**Background**

Makers of wafers and displays move trays and boxes between process stations in clean rooms. They need a four-axis SCARA robot arm that does this without shedding particles. It works from an existing controller cabinet, which is not part of this job. We expect to build 400 arms a year.

We are a mid-sized robot builder with our own machining, painting and assembly. Our suppliers cover moulding, forging, rubber, all common kinds of casting, extrusion, sheet metal, gears, electronics, springs and welding.

**Goals**

- Reach 700 mm, payload 10 kg, vertical stroke 200 mm.
- One axis at a time, with 2 kg on the tool end: shoulder 400°/s, elbow 600°/s, lift 1,000 mm/s, roll 600°/s. Slower is accepted with 10 kg.
- Shoulder range at least ±115°, elbow at least ±130°.
- A centred load of 0.1 kg m² reaches full roll speed in 0.1 s.
- Repeatability ±0.03 mm at full reach.
- The load stays up when power fails, and an operator can release it at the arm.
- Works cost of the arm below 6,000 euros.

**Constraints**

- Air cleanliness ISO 14644-1 Class 4. Surfaces are wiped with isopropanol. Plant extraction offers 60 l/min through a 12 mm hose.
- The stand has four M10 threads on a 150 mm square. Two 8 mm pins, 112 mm apart, lie on the line of the front pair. The foot must fit a 220 × 200 mm pad; connectors may overhang.
- Tools clamp on a 25 mm h7 shaft end with at least 25 mm free.
- Nothing stands higher than 750 mm above the pad. Mass at most 28 kg.
- The cabinet's drives give 200 V for 1,550 W of motors in all.
- The user needs 15 signal lines and two 6 mm air lines beyond the elbow.

# The design

**What the load asks of the arm**

A SCARA's shoulder and elbow turn about upright axes, so gravity loads their bearings and not their motors. I estimate 4.8 kg for the inner arm, 9.6 kg for the outer arm with its drives, and 3.2 kg for the quill with its nuts, of which at most 2.5 kg rises and falls. At full stretch the tilt on the shoulder is (13.2 × 0.70 + 9.6 × 0.555 + 4.8 × 0.21) × 9.81 = 153 N m. Lifting the 12.5 kg that moves at 10 m/s² adds 88 N m, which makes 241 N m.

Repeatability sets the gearing. 0.03 mm at 700 mm is 0.15 arc minutes. One arc minute of backlash, as in a good planetary gear, would already be 0.2 mm. Shoulder and elbow therefore get strain wave reducers, whose crossed roller bearings also carry the tilt.

**Two links, 425 and 275 mm**

Equal links of 350 mm reach further in. But 10 kg at 350 mm has 1.23 kg m² about the elbow, against 0.76 kg m² at 275 mm. The shorter outer arm keeps the elbow drive small.

With the elbow square, the outer arm twists the inner one with (13.2 × 0.275 + 9.6 × 0.13) × 9.81 = 48 N m. An open channel of 7 mm walls has a torsion constant of about 200 × 7³ / 3 = 23,000 mm⁴, and over 300 mm it would let the tool sink by about 6 mm. The same section with a 5.5 mm floor sinks about 0.1 mm. The inner arm is therefore a closed box, 49 mm high, with only three 40 mm core holes under a lid.

**One shaft for lift and roll**

A separate screw beside a spline shaft needs a carriage that joins the two and travels the full 200 mm, so the cover would have to be taller than that. I take one hollow 25 mm shaft with both screw and spline tracks, lead 25 mm. Its two nuts turn in the outer arm. The price is that the lift motor must turn with the roll, or the quill climbs.

**Keeping particles in**

A lip seal cannot wipe a shaft with ball tracks. A bellows above and one below enclose it, each ending on a sealed bearing so that roll does not wring the film. A stroke moves about 0.6 l from one bellows to the other: π × (33² − 12.5²) × 200 mm³. Two 16 mm vents in the arm's floor let it pass. The extraction hose joins the base and draws through the conduit from the outer arm. Covers and panels round this air have gaskets.

**Cables over the arm**

Leads through the joints would need hollow reducers with their motors set aside on belts, twice over. The cost aim speaks against that. Leads and air tubes rise from the base through a 34.5 mm conduit to the outer arm, with a swivel at each end. Ties at both ends keep pull and twist within the conduit, away from the connectors.

**Four drives within 1,550 W**

750 + 400 + 200 + 200 W uses the allowance exactly.

- **Shoulder:** 750 W and a size 25 reducer, 50:1. At 400°/s a 100:1 unit would turn 6,667 rpm, over the 5,600 rpm for grease, and 80:1 would be within 5% of it. 50:1 turns 3,333 rpm, and 3,750 rpm at its rated 450°/s. Peak torque is 127 N m. On about 9.6 kg m² at full stretch that gives 13 rad/s².
- **Elbow:** 400 W and size 20, 50:1, 73 N m peak. The motor rides on the outer arm, so it turns 51 times per turn of the joint: 6,120 rpm at the rated 720°/s, of 6,500. At 600°/s with 2 kg and the elbow square, the shoulder must hold (9.6 × 0.13 + 5.2 × 0.275) × 0.425 × 10.47² = 125 N m of its 127.
- **Lift:** 200 W through an 18:36 belt. 0.64 N m × 2 × 2π / 0.025 m × 0.88 gives 280 N. Raising 12.5 kg at 10 m/s² takes 248 N, and the peak of 840 N leaves room to spin up the nut and the rotor. At 1,120 mm/s the motor turns 5,376 rpm.
- **Roll:** 0.1 kg m² to 600°/s in 0.1 s takes 10.5 N m. The motor peaks at 1.91 N m, so the ratio must exceed 5.5. In one stage that is an 88-tooth pulley, 140 mm across, wider than the arm. Two stages, 16:60 and 16:45, give 10.55:1 and, after losses, 18.8 N m. A third strain wave reducer would do it too, but belts serve the cost aim. The second belt is 20 mm wide and pulls 18.8 / 0.0358 = 525 N of the 560 N allowed.

**Holding the load**

12.5 kg on a 25 mm lead turns the screw nut with 0.49 N m, which is 0.24 N m at the lift motor. A 1.3 N m spring brake sits on that shaft. The spline nut feels the same back-torque, so the roll motor has a holding brake. A button on the outer arm asks the controller to release the lift brake. In a power failure the controller can't answer, so each arm comes with a release box. With the cabinet switched off and locked, the box's plug takes the place of the cabinet's in the power socket at the base. Its sixteen AA cells give the brake 24 V, at 6 / 24 = 0.25 A, only while a button on the box is held down. The plug also bridges the lift motor's three phases, so that the motor brakes the load as it sinks.

**Castings, turned parts and two mouldings**

At 400 a year, sand patterns suit the three big pieces. A die would cost far more, and its solid steel cannot form the inner arm's closed box. Base and both arms are A356, cored, milled at their seats and painted. Pulleys, motor flanges and the bellows end rings are turned from 6061. The ring under the shoulder is stainless, since it is in sight and gets wiped. Plates and panels are laser cut. The cover and the belt housing under the arm are moulded in ABS, because both combine curved walls with a round seat for a bellows.

Servos, reducers, the quill with its nuts, belts, bearings, bellows, brake, conduit and connectors are bought.

**Putting it together and reaching it again**

The shoulder ring, reducer, flange and motor are built on the bench and lowered into the base as one. The inner arm follows with the elbow reducer in it, then the outer arm and its motor. Next come the spline nut, the roll belts and the lift motor. The quill is lowered in with its screw nut. Eccentric cams tension all three belts from above. The outer arm is wired while open, then covered, and the harness is drawn down to the base. The bellows go on last.

For service, the upper bellows and its end ring come off and the conduit's elbow is turned to the quill. The cover then lifts off along the conduit with nothing unplugged.

**Check against the brief**

- Reach, payload, stroke: met, 700 mm, 10 kg, 200 mm. At full reach with 10 kg the controller must hold lift acceleration to 10 m/s²; the shoulder bearing then sees 241 of 258 N m. That rests on estimated masses, so the limit must be worked out again from the weighed arm.
- Speeds with 2 kg: met by calculation for the shoulder at 400°/s, where a square elbow holds 55 of its 73 N m, the lift at 1,120 mm/s and the roll at 684°/s. The elbow's 600°/s is to be tested, since it leaves the shoulder only 2 N m in hand when the elbow is square; if the real masses take more, the shoulder needs a larger reducer. With 10 kg the shoulder is held to 330°/s when the elbow is bent, and the elbow to 440°/s, which takes 122 N m at the shoulder.
- Ranges: met with the present stops, ±132° and ±150°; that the stronger buffers leave ±115° and ±130° has still to be checked. With both joints at their limits the lower bellows comes within about 40 mm of the rear panel, so the controller must keep it off the plugs there.
- Roll acceleration: met, 18.8 N m against 10.5.
- Repeatability: to be tested.
- Load held without power: met, 1.3 N m against 0.24. Release at the arm: met by the arm's button while the controller is on. In a power failure it is open until the release box is drawn: 16 × 1.5 = 24 V holds for fresh cells only, so the lowest voltage that frees the brake must be had from its maker. How fast 10 kg sinks either way has to be tested, and slowed further if it could trap a hand.
- Class 4: to be tested. Extraction does not reach the inner arm or the joint bearings, so I would count particles there first.
- Extraction: the rear panel takes the 12 mm hose. But a stroke at 1,000 mm/s shifts 2.9 l/s between the bellows, and the hose draws 1 l/s. The pressure in them has to be worked out; if it exceeds the room's, the vents must grow.
- Wiping: to be tested on paint, ABS and the bellows' polyurethane.
- Stand and pad: met, foot 194 × 174 mm, M10 holes on a 150 mm square, and an 8 mm hole and slot 112 mm apart on the front pair's line.
- Tool end: met, 30.5 mm free.
- Height: met, 681 mm with the quill at its upper stop. The conduit's crown stands at 624 mm with the shoulder at 100°; at 132° its span is 63 mm shorter, which I estimate lifts it by some 40 mm.
- Mass: not shown yet. I aim at 24 kg; the links as estimated, with 7.7 kg for the base, add up to 25.3 kg of 28, so the pieces' masses have to be summed from the model.
- Supply: met, 200 V and 1,550 W.
- User lines: met, 15 signals and two air lines.
- Cost: not costed; the 6,000 euros need a full sum with suppliers' prices before release. Belts for the roll, solid-shaft drives with an outside conduit, and sand castings serve it.

Two weak spots remain. The second roll belt has only 6% in hand at the motor's peak; the brief's load takes 10.5 / 0.0358 = 293 N, so the drive's peak current should be cut. The shoulder and elbow stops bound an arm pushed by hand, but do not absorb a run at full speed. Before the model is released, both joints need stops and buffers that do, at the shoulder for at least ½ × 9.6 × 7.85² = 296 J, plus the motor's 127 N m over their travel; their size has to be worked out, and costs some of the range beyond ±115° and perhaps ±130°. With the shoulder's present buffer fully crushed, the arm is only about 2 mm from the conduit's fitting, so a longer one must begin before 132°. The model still has the present stops, and lacks the stronger buffers and the loose release box.

design.py (build123d, millimetres) builds the pieces and their assembly, and ends with product, the parts list, where each made piece names the folder of its shop programs. Its other words: bodies: what moves as one, the first standing still; joins: how the copies of a body hold; joints: a tree, each at 0 in the pose drawn; stops: copies that meet at the end of a range; couples: gears, screws, belts and cables; cables: drawn only; order: each copy with the way it comes from, and how far; show: about six seconds of the product at work; stands: false if it is held, hung or bolted down; mounted: what a wall, door or bench holds; slings: cloth or cord fast to two bodies; edge: stands at a table's edge; yearly: how many are made in a year; spec: the ratings, loads, sizes and flows of such a product; drives: what moves each axis; tools: tool points with their payload; unit: two parts of one bought reducer or screw. Part 1 of 4:

FILE: design.py
"""Four-axis cleanroom SCARA robot: reach 700 mm, payload 10 kg, stroke 200 mm."""

from functools import cache
from math import asin, atan2, cos, degrees, hypot, pi, radians, sin, sqrt, tan
from typing import NamedTuple

from build123d import *


class Holes(NamedTuple):
    """Like holes that enter the face at z and run the given way along it."""
    at: list
    d: float
    z: float
    depth: float
    way: int = -1
    kind: str = "through"  # through, tapped, tapped through, reamed, reamed through or counterbore


def polar(r, angle):
    return r * cos(radians(angle)), r * sin(radians(angle))


def circle_of(count, pcd, start=0, x=0):
    return [(x + u, v) for u, v in (polar(pcd / 2, start + 360 * k / count) for k in range(count))]


def both_sides(*places):
    return [(x, side * y) for x, y in places for side in (-1, 1)]


def pitch_radius(teeth):
    return teeth * BELT_PITCH / (2 * pi)


def tip_radius(teeth):
    return pitch_radius(teeth) - BELT_CORD


def centres(belt_teeth, small, large):
    """The distance at which a stock belt lies tight on two pulleys."""
    free = (belt_teeth - (small + large) / 2) * BELT_PITCH
    return round((free + sqrt(free ** 2 - 8 * (pitch_radius(large) - pitch_radius(small)) ** 2)) / 4, 1)


# Standard sizes: ISO 261 pitches, ISO 273 clearance holes, ISO 4762, ISO 7380 and ISO 10642 heads (across, high, key)
PITCH = {3: 0.5, 4: 0.7, 5: 0.8, 6: 1, 8: 1.25, 10: 1.5, 32: 1.5}
CLEAR = {3: 3.4, 4: 4.5, 5: 5.5, 6: 6.6, 10: 11}
COUNTERBORE = {3: 6, 4: 8, 5: 9.5, 6: 11}
CAP_HEAD = {3: (5.5, 3, 2.5), 4: (7, 4, 3), 5: (8.5, 5, 4), 6: (10, 6, 5), 8: (13, 8, 6), 10: (16, 10, 8)}
BUTTON_HEAD = {3: (5.7, 1.65, 2), 4: (7.6, 2.2, 2.5), 5: (9.5, 2.75, 3)}
SUNK_HEAD = {4: (8.96, 2.48, 2.5)}
WASHER_T, M3_WASHER_T, SERRATED_T = 0.8, 0.5, 0.5
LEAD_IN, FIT = 0.5, 0.03  # chamfer at bores and spigots; play of a spigot in its bore
EDGE_BREAK = 0.3  # on the castings' milled edges that a hand meets
DOWEL_SLOT = 1  # of two dowels, one places a piece by a reamed hole, and the other clocks it by a slot of this travel
STOCK, CAST_FILLET = 2, 3  # on cast faces that are machined; in cast corners
GASKET_T, FOAM_T, GASKET_GAP = 1.2, 1.5, 1

# Axes
LINK_1, LINK_2, STROKE = 425, 275, 200
J1_RANGE, J2_RANGE, J4_RANGE = 132, 150, 360
OVERRUN = 3  # from each end of the stroke to its stop
J1_POSE, J2_POSE = -100, 100  # from the base's front, -x
INNER_Z, OUTER_Z = 183, 242  # undersides of the arms
QUILL_X = -LINK_2  # in the outer arm, whose origin is on J2 at its underside

# Belts, 5GT. They may pull 28 N a mm of width: at peak torque the spline belt pulls 525 N of 560, the J4 belt 150 and the J3 belt 133 of 250
BELT_PITCH, BELT_CORD, BELT_BACK = 5, 0.57, 1.9
GROOVE_R, GROOVE_DEPTH, TOOTH_R = 1.6, 2, 0.5
MOTOR_TEETH, NUT_TEETH, IDLER_TEETH, PINION_TEETH, SPLINE_TEETH = 18, 36, 60, 16, 45  # both small pulleys of J4 have the pinion's teeth
J3_BELT, J4_BELT, SPLINE_BELT = 84, 85, 70
NARROW_BELT, WIDE_BELT, BELT_ROOM = 9, 20, 1
NARROW_FACE, WIDE_FACE = NARROW_BELT + 2 * BELT_ROOM, WIDE_BELT + 2 * BELT_ROOM
J3_SPAN = centres(J3_BELT, MOTOR_TEETH, NUT_TEETH)
J4_SPAN = centres(J4_BELT, PINION_TEETH, IDLER_TEETH)
SPLINE_SPAN = centres(SPLINE_BELT, PINION_TEETH, SPLINE_TEETH)
J3_X, IDLER_X = QUILL_X + J3_SPAN, QUILL_X + SPLINE_SPAN
J4_X = IDLER_X + J4_SPAN
TENSION = 4  # travel of the slots, and throw of the cams: 1.8 of it lies beyond a tight belt, whose tolerance and pretension take 0.6, at J4 with the carrier's shift 1.2


class Servo(NamedTuple):
    frame: float
    length: float
    pilot: float
    pcd: float
    shaft: float
    shaft_length: float
    key: float
    key_top: float
    end_screw: int = 5


class Reducer(NamedTuple):
    outside: float
    height: float
    ring_pcd: float
    spline: float
    spline_height: float
    spline_pcd: float
    cup: float
    screw: int
    lower_seal: float
    upper_seal: float
    ratio: int


# Servos with IEC flanges and DIN 6885 keys (h9, whose flanks bear in keyways of JS9), and hat-type strain wave reducers of sizes 25 and 20
SERVO_750 = Servo(80, 115, 70, 90, 19, 35, 6, 12)
SERVO_400 = Servo(60, 100, 50, 70, 14, 30, 5, 9)
SERVO_200 = Servo(60, 80, 50, 70, 14, 30, 5, 9)
SERVO_BRAKED = Servo(60, 108, 50, 70, 11, 30, 4, 7, 4)
SERVO_FLANGE, SERVO_PILOT, SERVO_SHOULDER, ENCODER_LENGTH, KEYWAY_ROOM = 8, 3, 4.5, 20, 0.3
REDUCER_1 = Reducer(110, 34, 102, 85, 10, 77, 62, 4, 66, 88, 50)
REDUCER_2 = Reducer(90, 28.5, 84, 70, 8.5, 62, 49, 3, 52, 60, 50)
RACE_SCREWS, SPLINE_SCREWS, REDUCER_THREAD, SEAL_CORD, SEAL_GROOVE, SEAL_DEPTH = 12, 16, 15, 1.5, 2, 1.2
SPLINE_START = 180 / SPLINE_SCREWS
GENERATOR_HUB, WASHER_D, WASHER_THICK, WASHER_PCD = 36, 34, 3, 27
WASHER_HOLES = Holes(circle_of(3, WASHER_PCD, 60), CLEAR[3], WASHER_THICK, WASHER_THICK)

# Base; its draft runs from the middle plane to both sides, and its rear is milled flat at PANEL_X
BASE_FRONT, BASE_REAR, BASE_HALF, BASE_TOP, BASE_DRAFT = -58.5, 138, 64.5, 166.5, 1.2
BASE_BLEND, BASE_CORNER, BASE_EDGE = 25, 4, 2.5
BASE_WALL, BASE_REAR_WALL, BASE_FLOOR, BASE_DECK = 6, 10, 10, 152
FOOT_HALF, FOOT_TOP, FOOT_CORNER, FOOT_PAD, FOOT_PAD_W = 87, 13.5, 11, 9, 20.8  # the pads take ISO 7089 washers for M10
FOOT_RELIEF, FOOT_RELIEF_HALF = 1, 64
COLLAR_R, COLLAR_Z, COLLAR_TAPER, COLLAR_SLOPE, COLLAR_BLEND = 67.5, 149, 11, 34, 6
FOOT_HOLES = Holes(both_sides((-45, 75), (105, 75)), CLEAR[10], 0, FOOT_PAD, 1)  # M10 on a 150 mm square
FOOT_PIN, FOOT_SLOT = Holes([(-45, 56)], 8, 0, FOOT_TOP, 1, "reamed through"), 4  # for the table's two pins: a hole, and across from it a slot of this travel
RING_Z, RING_T, RING_SPIGOT, RING_SPIGOT_T, RING_PLAY, RING_BORE, RING_POCKET = 163, 15, 130, 4, 0.2, 52, 2  # spigot and bores
RIM_Z, RIM_CUT = RING_Z + RING_SPIGOT_T - 1, 2 * COLLAR_R + 2  # the cast top is faced 1 under the ring's shoulder, so that the ring bears on its seat alone
MOTOR_SEAL, MOTOR_SEAL_SEAT = 58, 62  # O-rings on the pilots of the J1 motor and its flange
J1_FLANGE_D, J1_FLANGE_T, J1_FLANGE_PILOT = 100, 6, 66  # between ring and motor, over the heads of the spline's screws
MOTOR_OPENING, MOTOR_OPENING_R = (86, 86), 12  # in deck and floor
FLOOR_LID, FLOOR_LID_R, FLOOR_LID_Z = (102, 102), 20, 5
FLOOR_HOLES = Holes(circle_of(4, 94), 3, FLOOR_LID_Z, BASE_FLOOR - FLOOR_LID_Z, 1, "tapped through")
RING_BOLTS = circle_of(8, 120, 22.5)  # outside the reducer, so that the J1 drive lifts out whole
BASE_RING_HOLES = Holes(RING_BOLTS, 5, RING_Z, 14.5, -1, "tapped")
BASE_RING_PINS = Holes(both_sides((0, 60)), 3.98, RING_Z, 8, -1, "reamed")  # tight on two dowels of 4 m6, which place and clock the ring
BUFFER_D, BUFFER_H, BUFFER_Z, BUFFER_CROWN = 18, 16, 164, 2  # a urethane cap, which J1 meets at 132.3 degrees
POST, POST_BOSS, POST_BOSS_Z = (12, 36), 24, 138  # a hardened dowel in the cap, and its boss under the deck
POST_Z = BUFFER_Z + BUFFER_H - BUFFER_CROWN - POST[1]
BUFFER_HOLES = Holes(both_sides((69.6, 51.5)), POST[0] - 0.03, BUFFER_Z, BUFFER_Z - POST_BOSS_Z, -1, "reamed through")
CONDUIT_X, CONDUIT_D, CONDUIT_THREAD, CONDUIT_BORE = 116, 34.5, 32, 27
BASE_EARTH = Holes([(113, 0)], 4, FOOT_RELIEF, BASE_FLOOR - FOOT_RELIEF, 1, "tapped through")
TOP_PLATE_X, TOP_PLATE, TOP_PLATE_R, TOP_PLATE_T, TOP_PLATE_Z = 110, (51, 110), 6, 5, 161.5
TOP_OPENING_X, TOP_OPENING, TOP_OPENING_R, TOP_OPENING_Z = 115, (35, 68), 11, 136
TOP_SEAT_Z = TOP_PLATE_Z - GASKET_GAP
TOP_PLATE_HOLES = Holes(both_sides((92, 49), (122, 49)), 4, TOP_SEAT_Z, TOP_SEAT_Z - BASE_DECK, -1, "tapped through")
PANEL_X, PANEL_Z, PANEL, PANEL_R, PANEL_T = 135.5, 82, (114, 134), 6, 3  # rear panel
WINDOW, WINDOW_R, RECESS_ROOM = (92, 120), 10, 0.5  # the window is cored small, and milled true to the panel's screws
PANEL_SCREWS = [(u, v) for u in (-51, 51) for v in (-60, 0, 60)]
PANEL_HOLES = Holes([(u, PANEL_Z + v) for u, v in PANEL_SCREWS], 4, PANEL_X, PANEL_X - BASE_REAR + BASE_REAR_WALL, -1, "tapped through")

# What the rear panel carries, from its middle
SOCKETS, SOCKET_HOLE = [(-21, 37), (21, 37)], 26
REAR_DSUB, REAR_AIR, AIR_HOLE = (-20, 7), [(13, 9), (33, 9)], 10
SUCTION, SUCTION_HOLE, SUCTION_TUBE = (31, -13), 18, 12
EARTH, BOND = (36, -34), (36, -49)  # one stud for the supply's earth alone, one for the leads to base and arm
DSUB_CUT, DSUB_SHELL, DSUB_SCREWS = (28.8, 11.4), (27.5, 10.7), [(-16.65, 0), (16.65, 0)]  # IEC 60807, shell size A
BOARD_AT, BOARD, BOARD_R, BOARD_T, BOARD_HOLE, STANDOFF_D, STANDOFF_H = (-11.5, -20), (64, 36), 2, 1.6, 3.2, 4.2, 8
BOARD_HOLES = [(u, v) for u in (-28, 28) for v in (-14, 14)]
ENCODER_PLUGS, TRUNK_PLUG, CELL_PLUG = [(-16, -11), (-16, 11), (0, 11), (16, 11)], (7, -11), (26, 0)  # on the board
CELL_AT, CELL_SCREWS, HOLDER_FOOT = (-7, -48), [(-32, 0), (32, 0)], 2

# J1 ring, from its underside
RING_HOLES = Holes(RING_BOLTS, CLEAR[5], RING_T, RING_T)
RING_HEADS = Holes(RING_BOLTS, COUNTERBORE[5], RING_T, 5.5, -1, "counterbore")
RING_SPLINE_HOLES = Holes(circle_of(SPLINE_SCREWS, REDUCER_1.spline_pcd, SPLINE_START), CLEAR[4], 0, RING_T - RING_POCKET, 1)
RING_SPLINE_HEADS = Holes(RING_SPLINE_HOLES.at, COUNTERBORE[4], 0, 4.5, 1, "counterbore")
RING_MOTOR_HOLES = Holes(circle_of(4, SERVO_750.pcd, 45), 5, 0, 8.5, 1, "tapped")
RING_PIN, RING_SLOT_DEPTH = Holes(BASE_RING_PINS.at[1:], 4, 0, RING_T, 1, "reamed through"), 9
J1_FLANGE_HOLES = Holes(RING_MOTOR_HOLES.at, CLEAR[5], 0, J1_FLANGE_T, 1)
REDUCER_1_Z = RING_Z + RING_T - RING_POCKET

# Inner arm, from J1 at its underside, x toward the elbow
INNER_H, SHOULDER_R, ELBOW_R, INNER_DRAFT, INNER_EDGE = 49, 61, 55.5, 1.7, 2
INNER_WALL, INNER_FLOOR, CELL_DRAFT, CELL_R = 7, 5.5, 2, 5
CELL_FROM, CELL_TO, LID_BOSS, STOP_BOSS = 64, 363, 12, 22  # between the joints the arm is a closed box, which carries the twist of a bent elbow
CORE_HOLES, CORE_HOLE = [(130, 0), (220, 0), (310, 0)], 40  # in its floor
SHOULDER_SEAT = REDUCER_1_Z + REDUCER_1.height - INNER_Z
SHOULDER_ROOM, SHOULDER_ROOM_Z = 84, 41
ELBOW_SEAT, ELBOW_WEB, ELBOW_ROOM, ELBOW_BORE, END_COVER_H = 43.5, 33.5, 76, 42, 7
ZERO_MARK = (3, 2, 5)  # wide, deep, high
RING_MARK, ELBOW_MARK = (58, COLLAR_R + 2), (LINK_1 - 66, LINK_1 - 56)  # from x, to x: at an axis's zero a 3 mm blade drops into this slot and the mark above it
LID_T, LID_INSET, LID_FROM, LID_TO, LID_R, ELBOW_CAP = 1.5, 3.5, 60, 368, 6, 96
LID_SEAT, CAP_SEAT = LID_T, LID_T + GASKET_GAP
SHOULDER_HOLES = Holes(circle_of(RACE_SCREWS, REDUCER_1.ring_pcd), CLEAR[4], INNER_H, INNER_H - SHOULDER_SEAT)
SHOULDER_HEADS = Holes(SHOULDER_HOLES.at, COUNTERBORE[4], INNER_H, 5, -1, "counterbore")
JACK_HOLES = Holes(circle_of(2, REDUCER_1.ring_pcd, 135), 5, INNER_H, INNER_H - SHOULDER_SEAT, -1, "tapped through")
ELBOW_HOLES = Holes(circle_of(SPLINE_SCREWS, REDUCER_2.spline_pcd, SPLINE_START, LINK_1), CLEAR[3], ELBOW_SEAT, ELBOW_SEAT - ELBOW_WEB)
J2_STOP_HOLES = Holes([(LINK_1 + u, v) for u, v in (polar(53, 180 + a) for a in (-16, 16))], 8, INNER_H, 14, -1, "tapped")
J1_STOP_HOLE = Holes([(87, 0)], 10, LID_SEAT, 17, 1, "tapped")
LID_HOLES = Holes(both_sides((70, 50), (165, 49), (265, 48), (358, 46)), 3, LID_SEAT, 8, 1, "tapped")
CAP_HOLES = Holes(circle_of(4, 87, 45, LINK_1), 3, CAP_SEAT, 8, 1, "tapped")
REDUCER_2_Z = INNER_Z + ELBOW_SEAT

# Outer arm: a round nose, a waist, a long swell and a round tail
OUTER_H, OUTER_DRAFT = 70, 1.9
NOSE_X, NOSE_R, WAIST_X, SWELL_X, SWELL_HALF, TAIL_X, TAIL_R = -280, 62, -215, -90, 68, -2, 60
OUTER_WALL, OUTER_FLOOR, LIP_Z, LIP_INSET, LEDGE_Z = 5, 7, 62, 11.5, 57
FIN_FROM, FIN_TO, FIN_HALF, FIN_H, FIN_RAMP, FIN_SLOT, FIN_PITCH, FIN_SLOTS = -125, -61, 28, 7, 10, 3, 5, 11
FIN_PLACES = [FIN_FROM + FIN_SLOT + FIN_PITCH * k for k in range(FIN_SLOTS)]
TAIL_MARK = (TAIL_X + TAIL_R - 0.5, TAIL_X + TAIL_R + 3)  # the zero mark of J2
LUG_TIP, LUG_W = -49, 9  # meets the J2 stops; the solid end of the fins backs it
J2_SEAT = REDUCER_2_Z + REDUCER_2.height - OUTER_Z
J2_BOSS, J2_BOSS_Z, J2_PAD, J2_DECK, J2_BORE = 102, 23, 83, 26, 56
J2_SHELF_X = -16  # behind this the J2 boss runs into the wall
NUT_SEAT, NUT_FLANGE, NUT_FLANGE_T, NUT_RING_H, NUT_PCD, NUT_D, NUT_FACE_PCD = 66, 86, 7, 25, 75, 48, 36  # catalogue nuts for a 25 mm shaft
SPLINE_DECK, NOSE_OPENING, NOSE_DECK_TO, NOSE_CHANNEL = 34, 88, -236, 72
PAD_Z, PAD_NOSE_R, PAD_IDLER_R = 17, 50, 38
RELIEF_DEPTH, RELIEF_NOSE_R, RELIEF_IDLER_R = 13, 39, 17.5  # for the belt under the floor
HOUSING_Z, SEAT_NOSE_R, SEAT_IDLER_R = 1, 52.5, 33  # the top of the teal housing, and its milled seat
SEAT_Z = HOUSING_Z + GASKET_GAP
CARRIER_Z, CARRIER_PAD, J4_PLATE_Z, POST_D, EAR_D = 19, 74, 51, 13, 12
J3_LEDGE, SUPPORT_LEDGE, J2_ROOM = (-155, -109, 43.5), (-53, -17, 38), 91  # from x, to x, inner edge; the way down to J2

# Holes of the outer arm
J2_RING_HOLES = Holes(circle_of(RACE_SCREWS, REDUCER_2.ring_pcd), CLEAR[3], J2_SEAT, J2_DECK - J2_SEAT, 1)
J2_RING_HEADS = Holes(J2_RING_HOLES.at, COUNTERBORE[3], J2_DECK, 4, -1, "counterbore")
J2_FLANGE_HOLES = Holes(circle_of(4, 72, 15), 4, J2_SEAT, J2_DECK - J2_SEAT, 1, "tapped through")
SPLINE_HOLES = Holes(circle_of(6, NUT_PCD, 30, QUILL_X), 5, SPLINE_DECK, 10.5, -1, "tapped")
CARRIER_SLOTS, J4_SLOTS, J3_SLOTS = both_sides((-13, 26), (8, 28)), both_sides((-16, 44), (4, 44)), both_sides((0, 48), (18, 48))
CAM_D, CAM_T, CAM_HEX, CAM_H, CARRIER_FLAT, WING_EDGE = 13, 5, 8, 9, -23, 8
# A cam bears on each wing of a motor plate, and one on the carrier's middle, so that their push lies on the belt's line; a socket of 12 across reaches each from above
J3_CAM_X, J4_CAM_X, CARRIER_CAM_X = (edge - CAM_D / 2 for edge in (J3_X + J3_SLOTS[0][0] - WING_EDGE, J4_X + J4_SLOTS[0][0] - WING_EDGE, IDLER_X + CARRIER_FLAT))
CAM_HOLES = [Holes(at, 4, z, 8.5, -1, "tapped") for at, z in (
    (both_sides((J3_CAM_X, J3_SLOTS[-1][1])), OUTER_H), (both_sides((J4_CAM_X, J4_SLOTS[-1][1])), J4_PLATE_Z), ([(CARRIER_CAM_X, 0)], CARRIER_Z))]
VENTS = Holes(both_sides((IDLER_X - 41, 14)), 16, RELIEF_DEPTH, PAD_Z + 2 - RELIEF_DEPTH, 1)  # 400 mm2, by which the two bellows trade their 0.6 l of air at each stroke
CARRIER_HOLES = Holes([(IDLER_X + u, v) for u, v in CARRIER_SLOTS], 4, CARRIER_Z, 8, -1, "tapped")
J4_PLATE_HOLES = Holes([(J4_X + u, v) for u, v in J4_SLOTS], 4, J4_PLATE_Z, 9, -1, "tapped")
J3_PLATE_HOLES = Holes([(J3_X + u, v) for u, v in J3_SLOTS], 4, OUTER_H, 7.5, -1, "tapped")
BRACKET_HOLES = Holes(both_sides((-302, 41), (-243, 44)), 4, OUTER_H, OUTER_H - LEDGE_Z, -1, "tapped through")
BRACKET_PINS = Holes(both_sides((-255, 46)), 3.98, OUTER_H, 8, -1, "reamed")  # tight on dowels of 4 m6
COVER_HOLES = Holes(both_sides((-222, 49.5), (10, 46.5)), 4, OUTER_H, 9, -1, "tapped")
SUPPORT_X, SUPPORT_PITCH, SUPPORT_FOOT_Y, SUPPORT_TOP_Y = -35, 11, 44.5, 23
SUPPORT_HOLES = Holes(both_sides(*[(SUPPORT_X + s * SUPPORT_PITCH, SUPPORT_FOOT_Y) for s in (-1, 1)]), 4, OUTER_H, 8, -1, "tapped")
HOUSING_HOLES = Holes(both_sides((QUILL_X, 46.5), (-199, 30)), 3, SEAT_Z, 7, 1, "tapped")

# J2 motor flange, from the face that it stands on
FLANGE_D, FLANGE_T, FLANGE_SPIGOT = 82, 9, 4
FLANGE_HOLES = Holes(J2_FLANGE_HOLES.at, CLEAR[4], FLANGE_T, FLANGE_T)
FLANGE_MOTOR_HOLES = Holes(circle_of(4, SERVO_400.pcd, 45), 5, FLANGE_T, FLANGE_T, -1, "tapped through")
DECK_SEAL, PILOT_SEAL = MOTOR_SEAL, 54  # O-rings in its two faces, round the spigot and round the motor's pilot, keep the grease from the belts and the brake
J2_MOTOR_Z = J2_DECK + FLANGE_T

# Motor plates, pulleys and brake
PLATE_T, PLATE_R, PILOT_ROOM = 5, 2, 0.3
J3_PLATE = [(-31, 31, 31), (J3_SLOTS[0][0] - WING_EDGE, J3_SLOTS[-1][0] + WING_EDGE, 54), (-38, 0, 8)]  # from x, to x, half width: middle, wings, nose
J4_PLATE = [(-31, 31, 31), (J4_SLOTS[0][0] - WING_EDGE, J4_SLOTS[-1][0] + WING_EDGE, 50)]
PLATE_MOTOR_HOLES = Holes(circle_of(4, SERVO_200.pcd, 45), 5, PLATE_T, PLATE_T, -1, "tapped through")
PLATE_BRAKE_HOLES = Holes(circle_of(3, 64, 60), 4, PLATE_T, PLATE_T, -1, "tapped through")
PLATE_EARTH = Holes([(-6, 35)], 4, PLATE_T, PLATE_T, -1, "tapped through")
J3_MOTOR_Z, J4_MOTOR_Z = OUTER_H + PLATE_T, J4_PLATE_Z + PLATE_T
RIM_D, J4_RIM_D, RIM_T, J4_HUB_D, J4_HUB = 32, 29, 2, 22, 15  # flanges of the small pulleys; hub of the J4 motor pulley
J3_TEETH_Z = J3_MOTOR_Z - SERVO_SHOULDER - RIM_T - NARROW_FACE
J4_TEETH_Z = J4_MOTOR_Z - SERVO_SHOULDER - J4_HUB - NARROW_FACE
SPLINE_TEETH_Z = -11  # the pinion's upper flange keeps the belt 1 under the carrier's foot
LOOSE_RIM_T, END_WASHER_T = 3, 3  # the screwed-on flanges of J4's small pulleys; the hardened washer on the intermediate shaft
RIM_ROOM = 1.5  # milled into the J2 boss, round and under the J4 motor pulley's flange at each end of its slots
J4_RELIEF_D, J4_RELIEF_Z = J4_RIM_D + TENSION + 2 * RIM_ROOM, J4_TEETH_Z - LOOSE_RIM_T - RIM_ROOM
HUB_SQUARE, HUB_ROUND, HUB_LENGTH, HUB_SET_Z, HUB_SET_TURNS = 22, 28, 14, 5, (90, 180)
HUB_SET_HOLE = Holes([(0, HUB_SET_Z)], 4, HUB_SQUARE / 2, 5, -1, "tapped through")
BRAKE_D, BRAKE_H, BRAKE_EAR_T, SPACER_D, SPACER_H = 52, 16, 4, 8, 16.5
BRAKE_Z = OUTER_H - SPACER_H
BRAKE_LEAD, BRAKE_LEAD_Z, BRAKE_TIE_Z = 3.5, BRAKE_Z - BRAKE_EAR_T, (100, 125)  # the sheathed lead rises 12 above the J4 belt, through the J3 plate, to two ties round the motor
GROMMET_Y, GROMMET_HOLE, GROMMET_D, GROMMET_LIP = -37, 6, 9, 1.5
NUT_PULLEY_H, NUT_PILOT, QUILL_ROOM = 12, 1.5, 27
NUT_PULLEY_HOLES = Holes(circle_of(6, NUT_FACE_PCD), CLEAR[4], 0, NUT_PULLEY_H - NUT_PILOT, 1)
NUT_PULLEY_HEADS = Holes(NUT_PULLEY_HOLES.at, 7.5, 0, 4.5, 1, "counterbore")
CUP_D, CUP_FOOT, CUP_FOOT_H, CUP_WEB, CUP_TEETH = 58, 46, 7, 10, 17  # spline pulley, from its underside; its narrow foot leaves the housing's neck open
CUP_Z = SPLINE_TEETH_Z - CUP_TEETH
CUP_HOLES = NUT_PULLEY_HOLES._replace(depth=CUP_WEB)
IDLER_WEB, IDLER_RIM, IDLER_HUB, IDLER_BOSS, IDLER_TOP, IDLER_NOSE, IDLER_NOSE_H, IDLER_KEY, IDLER_KEY_TOP = 3, 82, 25, 30, 42.5, 22, 1, 5, 9.5
IDLER_WINDOWS = Holes(circle_of(6, 60), 20, NARROW_FACE, IDLER_WEB)  # key and socket reach the carrier's screws and cam through them
IDLER_BEARING, QUILL_BEARING = (15, 35, 15.9), (25, 37, 7)  # 3202 and 6805: bore, outside, width
IDLER_BORE = IDLER_BEARING[0]
BEARING_Z, CARRIER_D, CARRIER_LIP, CARRIER_FLANGE, CARRIER_FLANGE_T, CARRIER_TOP = 13.5, 42, 1.5, 72, 5, 32.7
BEARING_TOP, CARRIER_SEAT_Z = BEARING_Z + IDLER_BEARING[2], BEARING_Z - CARRIER_LIP - LEAD_IN
CARRIER_CLIP, STOP_CLIP = (37, 1.5, 3.4, 5.4), (23.9, 1.2, 3, 4.4)  # DIN 472 and DIN 471: groove, thickness, back, lugs
RING_CLIP, QUILL_CLIP = (38.2, 1.5, 2.3), (24.2, 1.2, 1.75)  # snap rings without lugs, which pass each other: groove, thickness, width
PINION_RIM_T, PINION_SHOULDER = 1, 20
SHAFT_LENGTH = IDLER_TOP - LEAD_IN - SPLINE_TEETH_Z
SHAFT_THREAD, KEY_LENGTH = 5, 12  # the end screw's 8.4 kN clamp the hub with 11 N m of friction, against 7.2 N m at most; the key backs it

# Screw nut bracket, from the quill's axis at its underside
BRACKET_R, BRACKET_TO, BRACKET_CORNER, BRACKET_BLEND, BRACKET_T, BRACKET_BOSS, BRACKET_H = 51, 39, 5, 12, 8, 87, 18
BRACKET_NUT_HOLES = Holes(circle_of(6, NUT_PCD, 30), 5, BRACKET_H, 11, -1, "tapped")
BRACKET_FOOT_HOLES = Holes([(x - QUILL_X, y) for x, y in BRACKET_HOLES.at], CLEAR[4], BRACKET_T, BRACKET_T)
BRACKET_PIN = Holes([(x - QUILL_X, y) for x, y in BRACKET_PINS.at[1:]], 4, BRACKET_T, BRACKET_T, -1, "reamed through")

# Quill, nuts, collars and bellows; heights in the outer arm
QUILL_D, QUILL_BORE, QUILL_LEAD, QUILL_Z, QUILL_LENGTH = 25, 15, 25, -158, 594  # tool end 25 h7
TOOL_FLAT, TOOL_FLAT_Z, TOOL_FLAT_DEPTH = 10, 10, 1
TRACK_R, TRACK_AT, HELIX_FROM, HELIX_TURNS = 1.6, (70, 110, 250, 290), 190, 15
SCREW_NUT_H, SPLINE_NUT_H = 58, 71
SCREW_NUT_Z, SPLINE_NUT_Z = J3_TEETH_Z - LEAD_IN + NUT_PULLEY_H - NUT_PILOT, CUP_Z + CUP_WEB
CLAMP_D, CLAMP_H, CLAMP_SPIGOT, CLAMP_SPIGOT_H, CLAMP_SLIT, CLAMP_SCREW_X, CLAMP_SEAT = 37, 11, 28.5, 2.5, 1.5, -15.25, 5.5
PAD_T, STOP_GAP = 8, OVERRUN + 0.1  # rubber pads on the stop collars
LOWER_STOP_Z, UPPER_STOP_Z = CUP_Z - STOP_GAP - PAD_T - CLAMP_H, SCREW_NUT_Z + SCREW_NUT_H + STROKE + STOP_GAP + PAD_T + CLAMP_H  # a circlip backs each
END_D, END_H, END_RIM_D, END_RIM_T, END_LIP, END_LIP_BORE = 50, 15, 54, 1, 2, 32  # cuff and band are pushed up to the rim
LOWER_END_Z, UPPER_END_Z = -116, 424.5  # outer faces of the end rings
FOLDS, FILM, CUFF_T, CUFF_H, FOLD_ROOT = 21, 0.6, 1.5, 13, 23.5
UPPER_FOLD_R, LOWER_FOLD_R, BAND_T, BAND_W = 42.5, 44, 0.7, 12
SQUEEZE, BAND_EDGE, CUFF_GRIP = 0.3, 0.4, 0.2  # a cuff is stretched onto its seat; the clamp's band lies on the cuff alone, and presses a fifth into it

# Teal housing
HOUSING_WALL, HOUSING_DRAFT, HOUSING_EDGE = 2.5, 1.5, 1
TIER_R, TIER_Z, DRUM_R, DRUM_Z, NECK_D, NECK_Z, NECK_ROOT = 42.5, -17, 39.5, -31, 60, -51, 2
TAIL_ROOT_R, TAIL_END_R, KEEL_ROOT_R, KEEL_END_R, KEEL_FROM, KEEL_TO, KEEL_BLEND = 41.5, 20.5, 35, 15, -230, -186, 30
BRIM_W, BRIM_T, BRIM_DRAFT, HOUSING_EAR, EAR_DRAFT, EAR_FLANK = 1.5, 9, 2, 10, 5, 40  # a flared band with four tapered bosses, whose flanks run out into it
EAR_CORE_D, EAR_CORES = 3, both_sides((-3, 5))  # from its screw; they core out a boss's flanks from the gasket's side
HOUSING_SLEEVE, HOUSING_SLEEVE_HOLE = (4.5, 3.2, GASKET_GAP + BRIM_T), 4.9  # the sleeves bear the screws and set the foam's squeeze

# Cover and user panel
COVER_Z, COVER_INSET, COVER_WALL, COVER_DRAFT = OUTER_H + GASKET_GAP, 6.5, 3, 1
COVER_FILLET = COVER_WALL / 2  # in its inside corners
ROOF_Z, KNEE_X, ROOF_SLOPE, ROOF_EDGE = 200, -91, 17.7, 4
ROOF_ROWS = [(-345, 46, 42), (-280, 38, 44), (-215, 35, 54), (-155, 35, 57), (KNEE_X, 35.5, 59)]  # x, half width of the top, slope of the flank
FLANK, FLANK_HOLLOW = 62, 1.5
BROW_X, BROW_SLOPE = -323, 43
TURRET_D, TURRET_Z, TURRET_TOP, TURRET_FOOT, TURRET_TAPER, TURRET_BLEND = 50, 163, 176, 118, 16, 4
RECESS_R, COVER_EAR_T = 7, 3
COVER_SLEEVE, SLEEVE_HOLE = (6, 4.3, GASKET_GAP + COVER_EAR_T), 6.4  # the sleeves bear the screws and set the foam's squeeze
USER_T, USER_HALF, USER_REAR, USER_SLOPE, USER_R = 5, 30, 30, 77, 6  # the panel lies under the roof and stays on the arm when the cover comes off
USER_FOAM, USER_GAP = 3, 2
USER_DROP = COVER_WALL + USER_GAP  # from the roof to the panel's face
USER_Z = ROOF_Z - USER_DROP
USER_KNEE = KNEE_X + USER_DROP * tan(radians(ROOF_SLOPE / 2))
WINDOW_DOWN, WINDOW_REAR, WINDOW_HALF, ELBOW_X = 57, 23, 24, -2  # the cover's window, which passes over the conduit's elbow when that faces the quill
LAMP_AT, LAMP_HOLE, BUTTON_AT, BUTTON_HOLE, USER_AIR = (-47, -7), 16, (-33, 10), 7.2, both_sides((-78, 11.5))
DSUB_DOWN, FRONT_SCREWS = 29, both_sides((-69, 22))  # along the slope from the knee
USER_EARTH = (-60, 23)
SUPPORT_SCREWS = both_sides(*[(SUPPORT_X + s * SUPPORT_PITCH, SUPPORT_TOP_Y) for s in (-1, 1)])
SUPPORT_T, SUPPORT_W, SUPPORT_Y, SUPPORT_FOOT, SUPPORT_TOP, SUPPORT_R = 2, 34, 32, 50, 18, 2
SUPPORT_H = USER_Z - USER_T - OUTER_H
ROOF_PAD = (11, 8)  # under the front screws, they set the foam's squeeze
SWIVEL_H, SWIVEL_RISE, SWIVEL_LEG, SWIVEL_BEND, FITTING_COLLAR, FITTING_H = 22, 13, 42, 45, 45, 64
FITTING_FOOT, FITTING_NECK, FITTING_D, FITTING_LIP, FITTING_SOCKET = 15, 37, 40, 42, 20
FITTING_FLATS, FITTING_BEAD, ELBOW_MOUTH, ELBOW_SOCKET = 35, 2, 44, 24
STEM_D, STEM_FLANGE, STEM_Z, STEM_PLAY = 34, 38, (5, 9), 0.05  # the half of a swivel that turns in its collar
FITTING_TAIL, BUNDLE_D, TIE_W, TIE_T, TIE_Z = 7, 22, 4.8, 1.4, (-12, -18)
ANCHOR_HALF, ANCHOR_FOOT, ANCHOR_NOTCH, ANCHOR_NOTCH_H, ANCHOR_BAR, TONGUE_HALF, TONGUE_H = 29, 5, 18, 5, 10, 4, 21
ANCHOR_SCREWS = both_sides((0, 24))


# Features that the pieces share
def disc(d, z0, z1, at=((0, 0),), mode=Mode.ADD):
    with Locations(*[(x, y, (z0 + z1) / 2) for x, y in at]):
        Cylinder(d / 2, abs(z1 - z0), mode=mode)


def bore(d, z0, z1, at=((0, 0),)):
    disc(d, z0, z1, at, Mode.SUBTRACT)


def block(x0, x1, y0, y1, z0, z1, mode=Mode.ADD):
    with Locations(((x0 + x1) / 2, (y0 + y1) / 2, (z0 + z1) / 2)):
        Box(abs(x1 - x0), abs(y1 - y0), abs(z1 - z0), mode=mode)


def pad(face, z0, z1, draft=0, mode=Mode.ADD):
    """The face, laid at z0 and drawn to z1; with draft it narrows on the way."""
    laid = face.moved(Pos(0, 0, z0))
    if z1 < z0:
        laid = Sketch([-f for f in laid.faces()])
    extrude(laid, abs(z1 - z0), taper=draft, mode=mode)


def pocket(face, z0, z1, draft=0):
    pad(face, z0, z1, draft, Mode.SUBTRACT)


def outline(points, plane=Plane.XY):
    with BuildSketch(plane) as sketch:
        Polygon(*points, align=None)
    return sketch.sketch


def turned(profile, mode=Mode.ADD, x=0):
    """A profile of (radius, z), revolved about the upright at x."""
    revolve(outline([(x + r, z) for r, z in profile], Plane.XZ), Axis((x, 0, 0), (0, 0, 1)), mode=mode)


def lead_in(d, z, way, x=0):
    """The chamfer at the mouth of a bore that runs from z the given way."""
    turned([(0, z), (d / 2 + LEAD_IN, z), (d / 2, z + way * LEAD_IN), (0, z + way * LEAD_IN)], Mode.SUBTRACT, x)


def broken(profile):
    """The profile with a chamfer at each corner that has a third number, its size."""
    points = []
    for k, (r, z, *size) in enumerate(profile):
        if not size:
            points.append((r, z))
            continue
        for r1, z1, *_ in (profile[k - 1], profile[(k + 1) % len(profile)]):
            share = size[0] / hypot(r1 - r, z1 - z)
            points.append((r + (r1 - r) * share, z + (z1 - z) * share))
    return points


def tap_drill(d):
    return round(d - PITCH[d] + 0.01, 1)


def drill_depth(holes):
    return holes.depth + {"tapped": 2.5 * PITCH.get(holes.d, 0), "reamed": 1}.get(holes.kind, 0)


def drill(*patterns, plane=Plane.XY):
    cutters = []
    for holes in patterns:
        steps = [(holes.d, holes.depth)]
        if holes.kind in ("tapped", "reamed"):
            steps.append((tap_drill(holes.d) if holes.kind == "tapped" else round(holes.d - 0.2, 1), drill_depth(holes)))
        for x, y in holes.at:
            mouth = Plane(plane.from_local_coords((x, y, holes.z)), plane.x_dir, plane.z_dir * holes.way)
            cutters += [Solid.make_cylinder(d / 2, depth, mouth) for d, depth in steps]
    add(cutters, mode=Mode.SUBTRACT)


def round_face(d, at=((0, 0),)):
    with BuildSketch() as sketch:
        with Locations(*at):
            Circle(d / 2)
    return sketch.sketch


def box_face(size, r, x=0, y=0):
    with BuildSketch() as sketch:
        with Locations((x, y)):
            RectangleRounded(*size, r)
    return sketch.sketch


def slot_face(d, length, at, turn=0):
    with BuildSketch() as sketch:
        with Locations(*at):
            SlotCenterToCenter(length, d, rotation=turn)
    return sketch.sketch


def hull_face(x0, r0, x1, r1):
    """Two circles on the x axis and their tangents."""
    c = (r0 - r1) / (x1 - x0)
    a, b = Vector(x0 + r0 * c, r0 * sqrt(1 - c * c)), Vector(x1 + r1 * c, r1 * sqrt(1 - c * c))
    with BuildSketch() as sketch:
        with BuildLine():
            Line(b, a)
            ThreePointArc(a, (x0 - r0, 0), (a.X, -a.Y))
            Line((a.X, -a.Y), (b.X, -b.Y))
            ThreePointArc((b.X, -b.Y), (x1 + r1, 0), b)
        make_face()
    return sketch.sketch


def hexagon(across, z0, z1, mode=Mode.ADD):
    pad(outline(circle_of(6, across / cos(pi / 6))), z0, z1, mode=mode)


def keyway(width, top, z0, z1):
    block(0, top, -width / 2, width / 2, z0, z1, Mode.SUBTRACT)


def seal_groove(d, z, way):
    """In a face, for an O-ring of bore d."""
    r0, r1 = ((d + SEAL_CORD + side * SEAL_GROOVE) / 2 for side in (-1, 1))
    turned([(r0, z), (r1, z), (r1, z + way * SEAL_DEPTH), (r0, z + way * SEAL_DEPTH)], Mode.SUBTRACT)


def groove_points(teeth):
    """One side of the groove on +x: the centres of its root and of the tooth's rounding, where these meet, and where the rounding meets the tip."""
    root, r, apart = tip_radius(teeth) - GROOVE_DEPTH + GROOVE_R, tip_radius(teeth) - TOOTH_R, GROOVE_R + TOOTH_R
    x = (r ** 2 + root ** 2 - apart ** 2) / (2 * root)
    root, tooth = Vector(root, 0), Vector(x, sqrt(r ** 2 - x ** 2))
    return root, tooth, root + (tooth - root) * GROOVE_R / apart, tooth * tip_radius(teeth) / r


def belt_grooves(teeth, z0, z1):
    root, _, flank, tip = groove_points(teeth)
    other = lambda p: Vector(p.X, -p.Y)
    with BuildSketch() as groove:
        with BuildLine():
            ThreePointArc(flank, (root.X - GROOVE_R, 0), other(flank))
            RadiusArc(flank, tip, -TOOTH_R)
            RadiusArc(other(flank), other(tip), TOOTH_R)
            Polyline(tip, tip * 1.1, other(tip) * 1.1, other(tip))
        make_face()
    with BuildSketch() as grooves:
        with PolarLocations(0, teeth):
            add(groove.sketch)
    pocket(grooves.sketch, z0, z1)


def dowel_slot(hole):
    """Across from a dowel's hole, and in line with it."""
    (x, y), = hole.at
    return slot_face(hole.d + FIT, DOWEL_SLOT, [(x, -y)], 90)


def mark_face(x0, x1):
    return slot_face(ZERO_MARK[0], x1 - x0, [((x0 + x1) / 2, 0)])


# Base
def base_plan(inset=0, rear=0):
    """Round at the front with a flat on it, square at the rear."""
    half, lean = BASE_HALF - inset, tan(radians(BASE_DRAFT))
    front, back = BASE_FRONT + inset, BASE_REAR - rear
    with BuildSketch() as plan:
        Circle(half)
        Rectangle(back, 2 * half, align=(Align.MIN, Align.CENTER))
        add(foot_plan(front, back, 0 if inset else lean), mode=Mode.INTERSECT)
        fillet([v for v in plan.vertices() if v.X < -1 and abs(v.Y) > 1], BASE_BLEND)
        fillet([v for v in plan.vertices() if v.X > 1 and abs(v.Y) > 1], BASE_CORNER)
    return plan.sketch


def foot_plan(front, back, lean):
    shift = FOOT_HALF * lean
    return outline([(front, 0), (front + shift, -FOOT_HALF), (back - shift, -FOOT_HALF), (back, 0), (back - shift, FOOT_HALF), (front + shift, FOOT_HALF)])


def gabled(top, half, bottom):
    """A block along x whose top falls by the draft to both sides."""
    fall = half * tan(radians(BASE_DRAFT))
    end = outline([(-half, bottom), (half, bottom), (half, top - fall), (0, top), (-half, top - fall)], Plane.YZ)
    return extrude(end, 2 * BASE_REAR, both=True, mode=Mode.PRIVATE)


def rear_window(stock=0):
    return box_face([side - 2 * stock for side in WINDOW], WINDOW_R - stock, 0, PANEL_Z)


def foot_slot():
    (x, y), = FOOT_PIN.at
    return slot_face(FOOT_PIN.d, FOOT_SLOT, [(x, -y)], 90)


def base_collar():
    """A cone, blended into the body, swells to the ring's diameter."""
    flare, top = tan(radians(COLLAR_SLOPE)), COLLAR_Z + 8
    root = COLLAR_Z - COLLAR_TAPER / flare
    with BuildPart() as blend:
        turned([(0, root), (COLLAR_R - COLLAR_TAPER, root), (COLLAR_R + 8 * flare, top), (0, top)])
        pad(base_plan(), root - 10, top)
        fillet([e for e in blend.edges() if root < e.bounding_box().min.Z < COLLAR_Z and e.bounding_box().max.Z < top + 0.1 and e.geom_type != GeomType.LINE], COLLAR_BLEND)
        disc(2 * COLLAR_R - 2.2, root - 10, top, mode=Mode.INTERSECT)
    with BuildPart() as collar:
        turned([(0, root), (COLLAR_R - COLLAR_TAPER, root), (COLLAR_R, COLLAR_Z), (COLLAR_R, BASE_TOP + 1), (0, BASE_TOP + 1)])
        fillet(collar.edges().filter_by(GeomType.CIRCLE).sort_by(Axis.Z)[1], COLLAR_BLEND)
        add(gabled(BASE_TOP, FOOT_HALF, 0), mode=Mode.INTERSECT)
        add(blend.part)
    return collar.part


@cache
def base_skin(bottom=0):
    with BuildSketch() as foot:
        add(foot_plan(BASE_FRONT, BASE_REAR, tan(radians(BASE_DRAFT))))
        fillet([v for v in foot.vertices() if abs(v.Y) > 1], FOOT_CORNER)
    with BuildSketch() as waste:
        Rectangle(6 * BASE_REAR, 4 * FOOT_HALF)
        add(foot.sketch, mode=Mode.SUBTRACT)
    with BuildPart() as skin:
        pad(base_plan(), bottom, BASE_TOP + 1)
        add(gabled(BASE_TOP, FOOT_HALF, bottom - 1), mode=Mode.INTERSECT)
        add(gabled(FOOT_TOP, FOOT_HALF + 20, bottom))
        split(bisect_by=Plane.XZ)
        round_about = [e for e in skin.edges() if -BASE_HALF - 1 < e.center().Y < -1 and abs(e.center().X) < BASE_REAR + 1 and e.bounding_box().size.Z < 2]
        fillet([e for e in round_about if e.center().Z > BASE_DECK], BASE_EDGE)
        fillet([e for e in round_about if abs(e.center().Z - FOOT_TOP) < 2], CAST_FILLET)
        pocket(waste.sketch, bottom, FOOT_TOP + 2 * CAST_FILLET)
        mirror(about=Plane.XZ)
        add(base_collar())
        for x, y in FOOT_HOLES.at:
            out = FOOT_HALF - abs(y)
            pocket(slot_face(FOOT_PAD_W, 2 * out, [(x, y + out * y / abs(y))], 90), FOOT_PAD, FOOT_TOP + 2 * CAST_FILLET)
    return skin.part


@cache
def base_room():
    with BuildPart() as room:
        pad(base_plan(BASE_WALL, BASE_REAR_WALL), BASE_FLOOR, BASE_DECK)
        for x, y in BUFFER_HOLES.at:
            pocket(slot_face(POST_BOSS, POST_BOSS, [(x, y + POST_BOSS / 2 * y / abs(y))], 90), POST_BOSS_Z, BASE_DECK)
        levels = room.edges().group_by(Axis.Z)
        fillet(levels[0] + levels[-1], CAST_FILLET)
        pad(box_face(MOTOR_OPENING, MOTOR_OPENING_R), -STOCK, BASE_TOP + 1)
        extrude(rear_window(STOCK).moved(Plane.YZ.offset(BASE_REAR + 1).location), -BASE_REAR_WALL - 2)
    return room.part


def recess(size):
    return [v + 2 * RECESS_ROOM for v in size]


def top_recess():
    """It runs out at the rear."""
    long, wide = recess(TOP_PLATE)
    return box_face((long + 2 * TOP_PLATE_R, wide), TOP_PLATE_R + RECESS_ROOM, TOP_PLATE_X + TOP_PLATE_R)

def make_base():
    with BuildPart() as base:
        add(base_skin())
        add(base_room(), mode=Mode.SUBTRACT)
        block(BASE_FRONT - 1, BASE_REAR + 1, -FOOT_RELIEF_HALF, FOOT_RELIEF_HALF, 0, FOOT_RELIEF, Mode.SUBTRACT)
        bore(RING_SPIGOT, RING_Z, BASE_TOP)
        bore(RIM_CUT, RIM_Z, BASE_TOP + 1)
        bore(BUFFER_D + 2 * RECESS_ROOM, BUFFER_Z, BASE_TOP, BUFFER_HOLES.at)
        bore(J1_FLANGE_D + 2, BASE_DECK - CAST_FILLET, RING_Z)
        pocket(top_recess(), TOP_SEAT_Z, BASE_TOP)
        pocket(box_face(TOP_OPENING, TOP_OPENING_R, TOP_OPENING_X), TOP_OPENING_Z, TOP_SEAT_Z)
        block(PANEL_X, BASE_REAR + 1, -FOOT_HALF - 1, FOOT_HALF + 1, 0, BASE_TOP, Mode.SUBTRACT)
        extrude(rear_window().moved(Plane.YZ.offset(BASE_REAR).location), -BASE_REAR_WALL - 1, mode=Mode.SUBTRACT)
        pocket(box_face(recess(FLOOR_LID), FLOOR_LID_R + RECESS_ROOM), 0, FLOOR_LID_Z)
        pocket(foot_slot(), 0, FOOT_TOP + CAST_FILLET)
        drill(FLOOR_HOLES, BASE_EARTH, FOOT_HOLES, FOOT_PIN, BASE_RING_HOLES, BASE_RING_PINS, BUFFER_HOLES, TOP_PLATE_HOLES)
        drill(PANEL_HOLES, plane=Plane.YZ)
    return base.part


def make_floor_lid():
    with BuildPart() as lid:
        pad(box_face(FLOOR_LID, FLOOR_LID_R), 0, LID_T)
        bore(CLEAR[3], 0, LID_T, FLOOR_HOLES.at)
    return lid.part


def moved_to(at, places):
    return [(at[0] + u, at[1] + v) for u, v in places]


REAR_TAPPED = Holes(moved_to(REAR_DSUB, DSUB_SCREWS) + moved_to(CELL_AT, CELL_SCREWS), 3, PANEL_T, PANEL_T, -1, "tapped through")
REAR_CLINCH = Holes(moved_to(BOARD_AT, BOARD_HOLES), STANDOFF_D, PANEL_T, PANEL_T)
REAR_STUDS = Holes([EARTH, BOND], 4, PANEL_T, PANEL_T)  # the coat is masked round these, and round every other earth screw


def rear_panel_blank():
    with BuildSketch() as blank:
        add(box_face(PANEL, PANEL_R))
        for d, at in ((CLEAR[4], PANEL_SCREWS), (SOCKET_HOLE + 0.2, SOCKETS), (AIR_HOLE + 0.2, REAR_AIR), (SUCTION_HOLE + 0.2, [SUCTION])):
            add(round_face(d, at), mode=Mode.SUBTRACT)
        add(box_face(DSUB_CUT, 2, *REAR_DSUB), mode=Mode.SUBTRACT)
    return blank.sketch


def make_rear_panel():
    with BuildPart() as panel:
        pad(rear_panel_blank(), 0, PANEL_T)
        drill(REAR_TAPPED, REAR_CLINCH, REAR_STUDS)
    return panel.part


def gasket(outside, inside, holes, thickness=GASKET_T):
    with BuildPart() as sheet:
        pad(outside, 0, thickness)
        pocket(inside, 0, thickness)
        pocket(holes, 0, thickness)
    return sheet.part


def make_panel_gasket():
    return gasket(box_face(PANEL, PANEL_R), box_face(WINDOW, WINDOW_R), round_face(CLEAR[4], PANEL_SCREWS))


def make_floor_gasket():
    return gasket(box_face(FLOOR_LID, FLOOR_LID_R), box_face(MOTOR_OPENING, MOTOR_OPENING_R), round_face(CLEAR[3], FLOOR_HOLES.at))


CONDUIT_HOLE = Holes([(CONDUIT_X - TOP_PLATE_X, 0)], CONDUIT_THREAD, TOP_PLATE_T, TOP_PLATE_T, -1, "tapped through")
CONDUIT_ANCHOR = CONDUIT_HOLE._replace(at=moved_to(CONDUIT_HOLE.at[0], ANCHOR_SCREWS), d=3)
TOP_PLATE_SCREWS = moved_to((-TOP_PLATE_X, 0), TOP_PLATE_HOLES.at)


def make_plate_gasket():
    return gasket(box_face(TOP_PLATE, TOP_PLATE_R), box_face(TOP_OPENING, TOP_OPENING_R, TOP_OPENING_X - TOP_PLATE_X), round_face(CLEAR[4], TOP_PLATE_SCREWS))


def conduit_plate_blank():
    with BuildSketch() as blank:
        add(box_face(TOP_PLATE, TOP_PLATE_R))
        add(round_face(CLEAR[4], TOP_PLATE_SCREWS), mode=Mode.SUBTRACT)
    return blank.sketch


def make_conduit_plate():
    with BuildPart() as plate:
        pad(conduit_plate_blank(), 0, TOP_PLATE_T)
        drill(CONDUIT_HOLE, CONDUIT_ANCHOR)
    return plate.part


def anchor_web():
    """Across and down from the feet: a bar under the fitting's thread, and a tongue whose barbed end keeps the ties on."""
    side = [(ANCHOR_NOTCH, -ANCHOR_NOTCH_H), (ANCHOR_NOTCH, 0), (ANCHOR_HALF, 0), (ANCHOR_HALF, -ANCHOR_BAR + 1), (TONGUE_HALF, -ANCHOR_BAR + 1),
            (TONGUE_HALF, -TONGUE_H), (TONGUE_HALF + 2, -TONGUE_H), (TONGUE_HALF + 2, -TONGUE_H - 3)]
    with BuildSketch() as web:
        Polygon(*side[::-1], *[(-y, z) for y, z in side], align=None)
        fillet([v for v in web.vertices() if v.Y < -1], 0.9)
    return web.sketch


def make_harness_anchor():
    """An angle of sheet, from the fitting's axis at the underside of its plate; the harness is tied to its tongue, so that twist and pull end there."""
    x, t = BUNDLE_D / 2, SUPPORT_T
    with BuildSketch(Plane.XZ) as section:
        Polygon((-ANCHOR_FOOT, 0), (-ANCHOR_FOOT, -t), (x, -t), (x, -2 * TONGUE_H), (x + t, -2 * TONGUE_H), (x + t, 0), align=None)
        for corner, r in (((x + t, 0), SUPPORT_R + t), ((x, -t), SUPPORT_R)):
            fillet([v for v in section.vertices() if (round(v.X, 3), round(v.Y, 3)) == corner], r)
    with BuildPart() as anchor:
        extrude(section.sketch, 2 * ANCHOR_HALF, both=True)
        extrude(anchor_web().moved(Plane.YZ.location), BUNDLE_D, both=True, mode=Mode.INTERSECT)
        bore(CLEAR[3], -t, 0, ANCHOR_SCREWS)
    return anchor.part


def make_battery_board():
    with BuildPart() as board:
        pad(box_face(BOARD, BOARD_R), 0, BOARD_T)
        bore(BOARD_HOLE, 0, BOARD_T, BOARD_HOLES)
    return board.part


# Shoulder
def pilot_seat(d):
    """From the bore down to the mouth of a seat for a pilot with an O-ring on its end."""
    return [(RING_BORE / 2, SERVO_PILOT + SEAL_DEPTH), (MOTOR_SEAL_SEAT / 2, SERVO_PILOT + SEAL_DEPTH), (MOTOR_SEAL_SEAT / 2, SERVO_PILOT + 0.2), (d / 2, SERVO_PILOT + 0.2), (d / 2, 0, LEAD_IN)]


RING_PROFILE = broken([
    ((RING_SPIGOT - RING_PLAY) / 2, 0, LEAD_IN), ((RING_SPIGOT - RING_PLAY) / 2, RING_SPIGOT_T), (COLLAR_R, RING_SPIGOT_T, LEAD_IN), (COLLAR_R, RING_T, LEAD_IN),
    (REDUCER_1.spline / 2, RING_T, LEAD_IN), (REDUCER_1.spline / 2, RING_T - RING_POCKET), (RING_BORE / 2, RING_T - RING_POCKET), *pilot_seat(J1_FLANGE_PILOT)])
J1_FLANGE_PROFILE = broken([
    (J1_FLANGE_D / 2, 0, LEAD_IN), (J1_FLANGE_D / 2, J1_FLANGE_T, LEAD_IN), ((J1_FLANGE_PILOT - FIT) / 2, J1_FLANGE_T),
    ((J1_FLANGE_PILOT - FIT) / 2, J1_FLANGE_T + SERVO_PILOT, LEAD_IN), (RING_BORE / 2, J1_FLANGE_T + SERVO_PILOT), *pilot_seat(SERVO_750.pilot)])
WASHER_PROFILE = broken([(CLEAR[5] / 2, 0), (WASHER_D / 2, 0), (WASHER_D / 2, WASHER_THICK, LEAD_IN), (CLEAR[5] / 2, WASHER_THICK)])


def make_j1_ring():
    with BuildPart() as ring:
        turned(RING_PROFILE)
        drill(RING_HOLES, RING_HEADS, RING_SPLINE_HOLES, RING_SPLINE_HEADS, RING_MOTOR_HOLES, RING_PIN)
        pocket(dowel_slot(RING_PIN), 0, RING_SLOT_DEPTH)
        pocket(mark_face(*RING_MARK), RING_T - ZERO_MARK[1], RING_T)
    return ring.part


def make_j1_motor_flange():
    with BuildPart() as flange:
        turned(J1_FLANGE_PROFILE)
        drill(J1_FLANGE_HOLES)
    return flange.part


def make_generator_washer():
    with BuildPart() as washer:
        turned(WASHER_PROFILE)
        drill(WASHER_HOLES)
    return washer.part


# Inner arm
def inner_plan(inset=0, x0=None, x1=None, corner=0):
    with BuildSketch() as plan:
        add(hull_face(0, SHOULDER_R - inset, LINK_1, ELBOW_R - inset))
        if x0:
            with Locations(((x0 + x1) / 2, 0)):
                Rectangle(x1 - x0, 4 * SHOULDER_R, mode=Mode.INTERSECT)
        if corner:
            fillet(plan.vertices(), corner)
    return plan.sketch


def inner_cell():
    """The room in the box, round the bosses of the lid's screws and the stop."""
    with BuildSketch() as cell:
        add(inner_plan(INNER_WALL, CELL_FROM, CELL_TO))
        add(slot_face(STOP_BOSS, STOP_BOSS, moved_to((-STOP_BOSS / 2, 0), J1_STOP_HOLE.at)), mode=Mode.SUBTRACT)
        add(round_face(LID_BOSS + 4, LID_HOLES.at), mode=Mode.SUBTRACT)
        offset(amount=-CELL_R)
        offset(amount=CELL_R)
    return cell.sketch


def inner_arm_skin(stock=0):
    with BuildPart() as skin:
        pad(inner_plan(), 0, INNER_H, INNER_DRAFT)
        fillet(skin.edges().group_by(Axis.Z)[-1], INNER_EDGE)
        if stock:
            pad(inner_plan(), 0, -stock, INNER_DRAFT)
    return skin.part


def inner_arm_room(stock=0):
    with BuildPart() as cells:
        pad(inner_cell(), INNER_FLOOR, INNER_H - INNER_WALL, CELL_DRAFT)
        levels = cells.edges().group_by(Axis.Z)
        fillet(levels[0] + levels[-1], CAST_FILLET)
        disc(CORE_HOLE, -stock, INNER_FLOOR, CORE_HOLES)
    with BuildPart() as room:
        pad(round_face(SHOULDER_ROOM), 0, SHOULDER_ROOM_Z, CELL_DRAFT)
        fillet(room.edges().group_by(Axis.Z)[-1], CAST_FILLET)
        for d, x, z in ((REDUCER_1.outside, 0, SHOULDER_SEAT), (ELBOW_ROOM, LINK_1, ELBOW_WEB)):
            pad(round_face(d - 2 * stock, [(x, 0)]), 0, z - stock, CELL_DRAFT * bool(stock))
            if stock:
                fillet(room.edges().filter_by_position(Axis.Z, z - stock - 0.01, z - stock + 0.01).sort_by(SortBy.LENGTH)[-1], CAST_FILLET)
        add(cells.part)
    return room.part


def lid_recess():
    return inner_plan(LID_INSET - RECESS_ROOM, LID_FROM - RECESS_ROOM, LID_TO + RECESS_ROOM, LID_R + RECESS_ROOM)
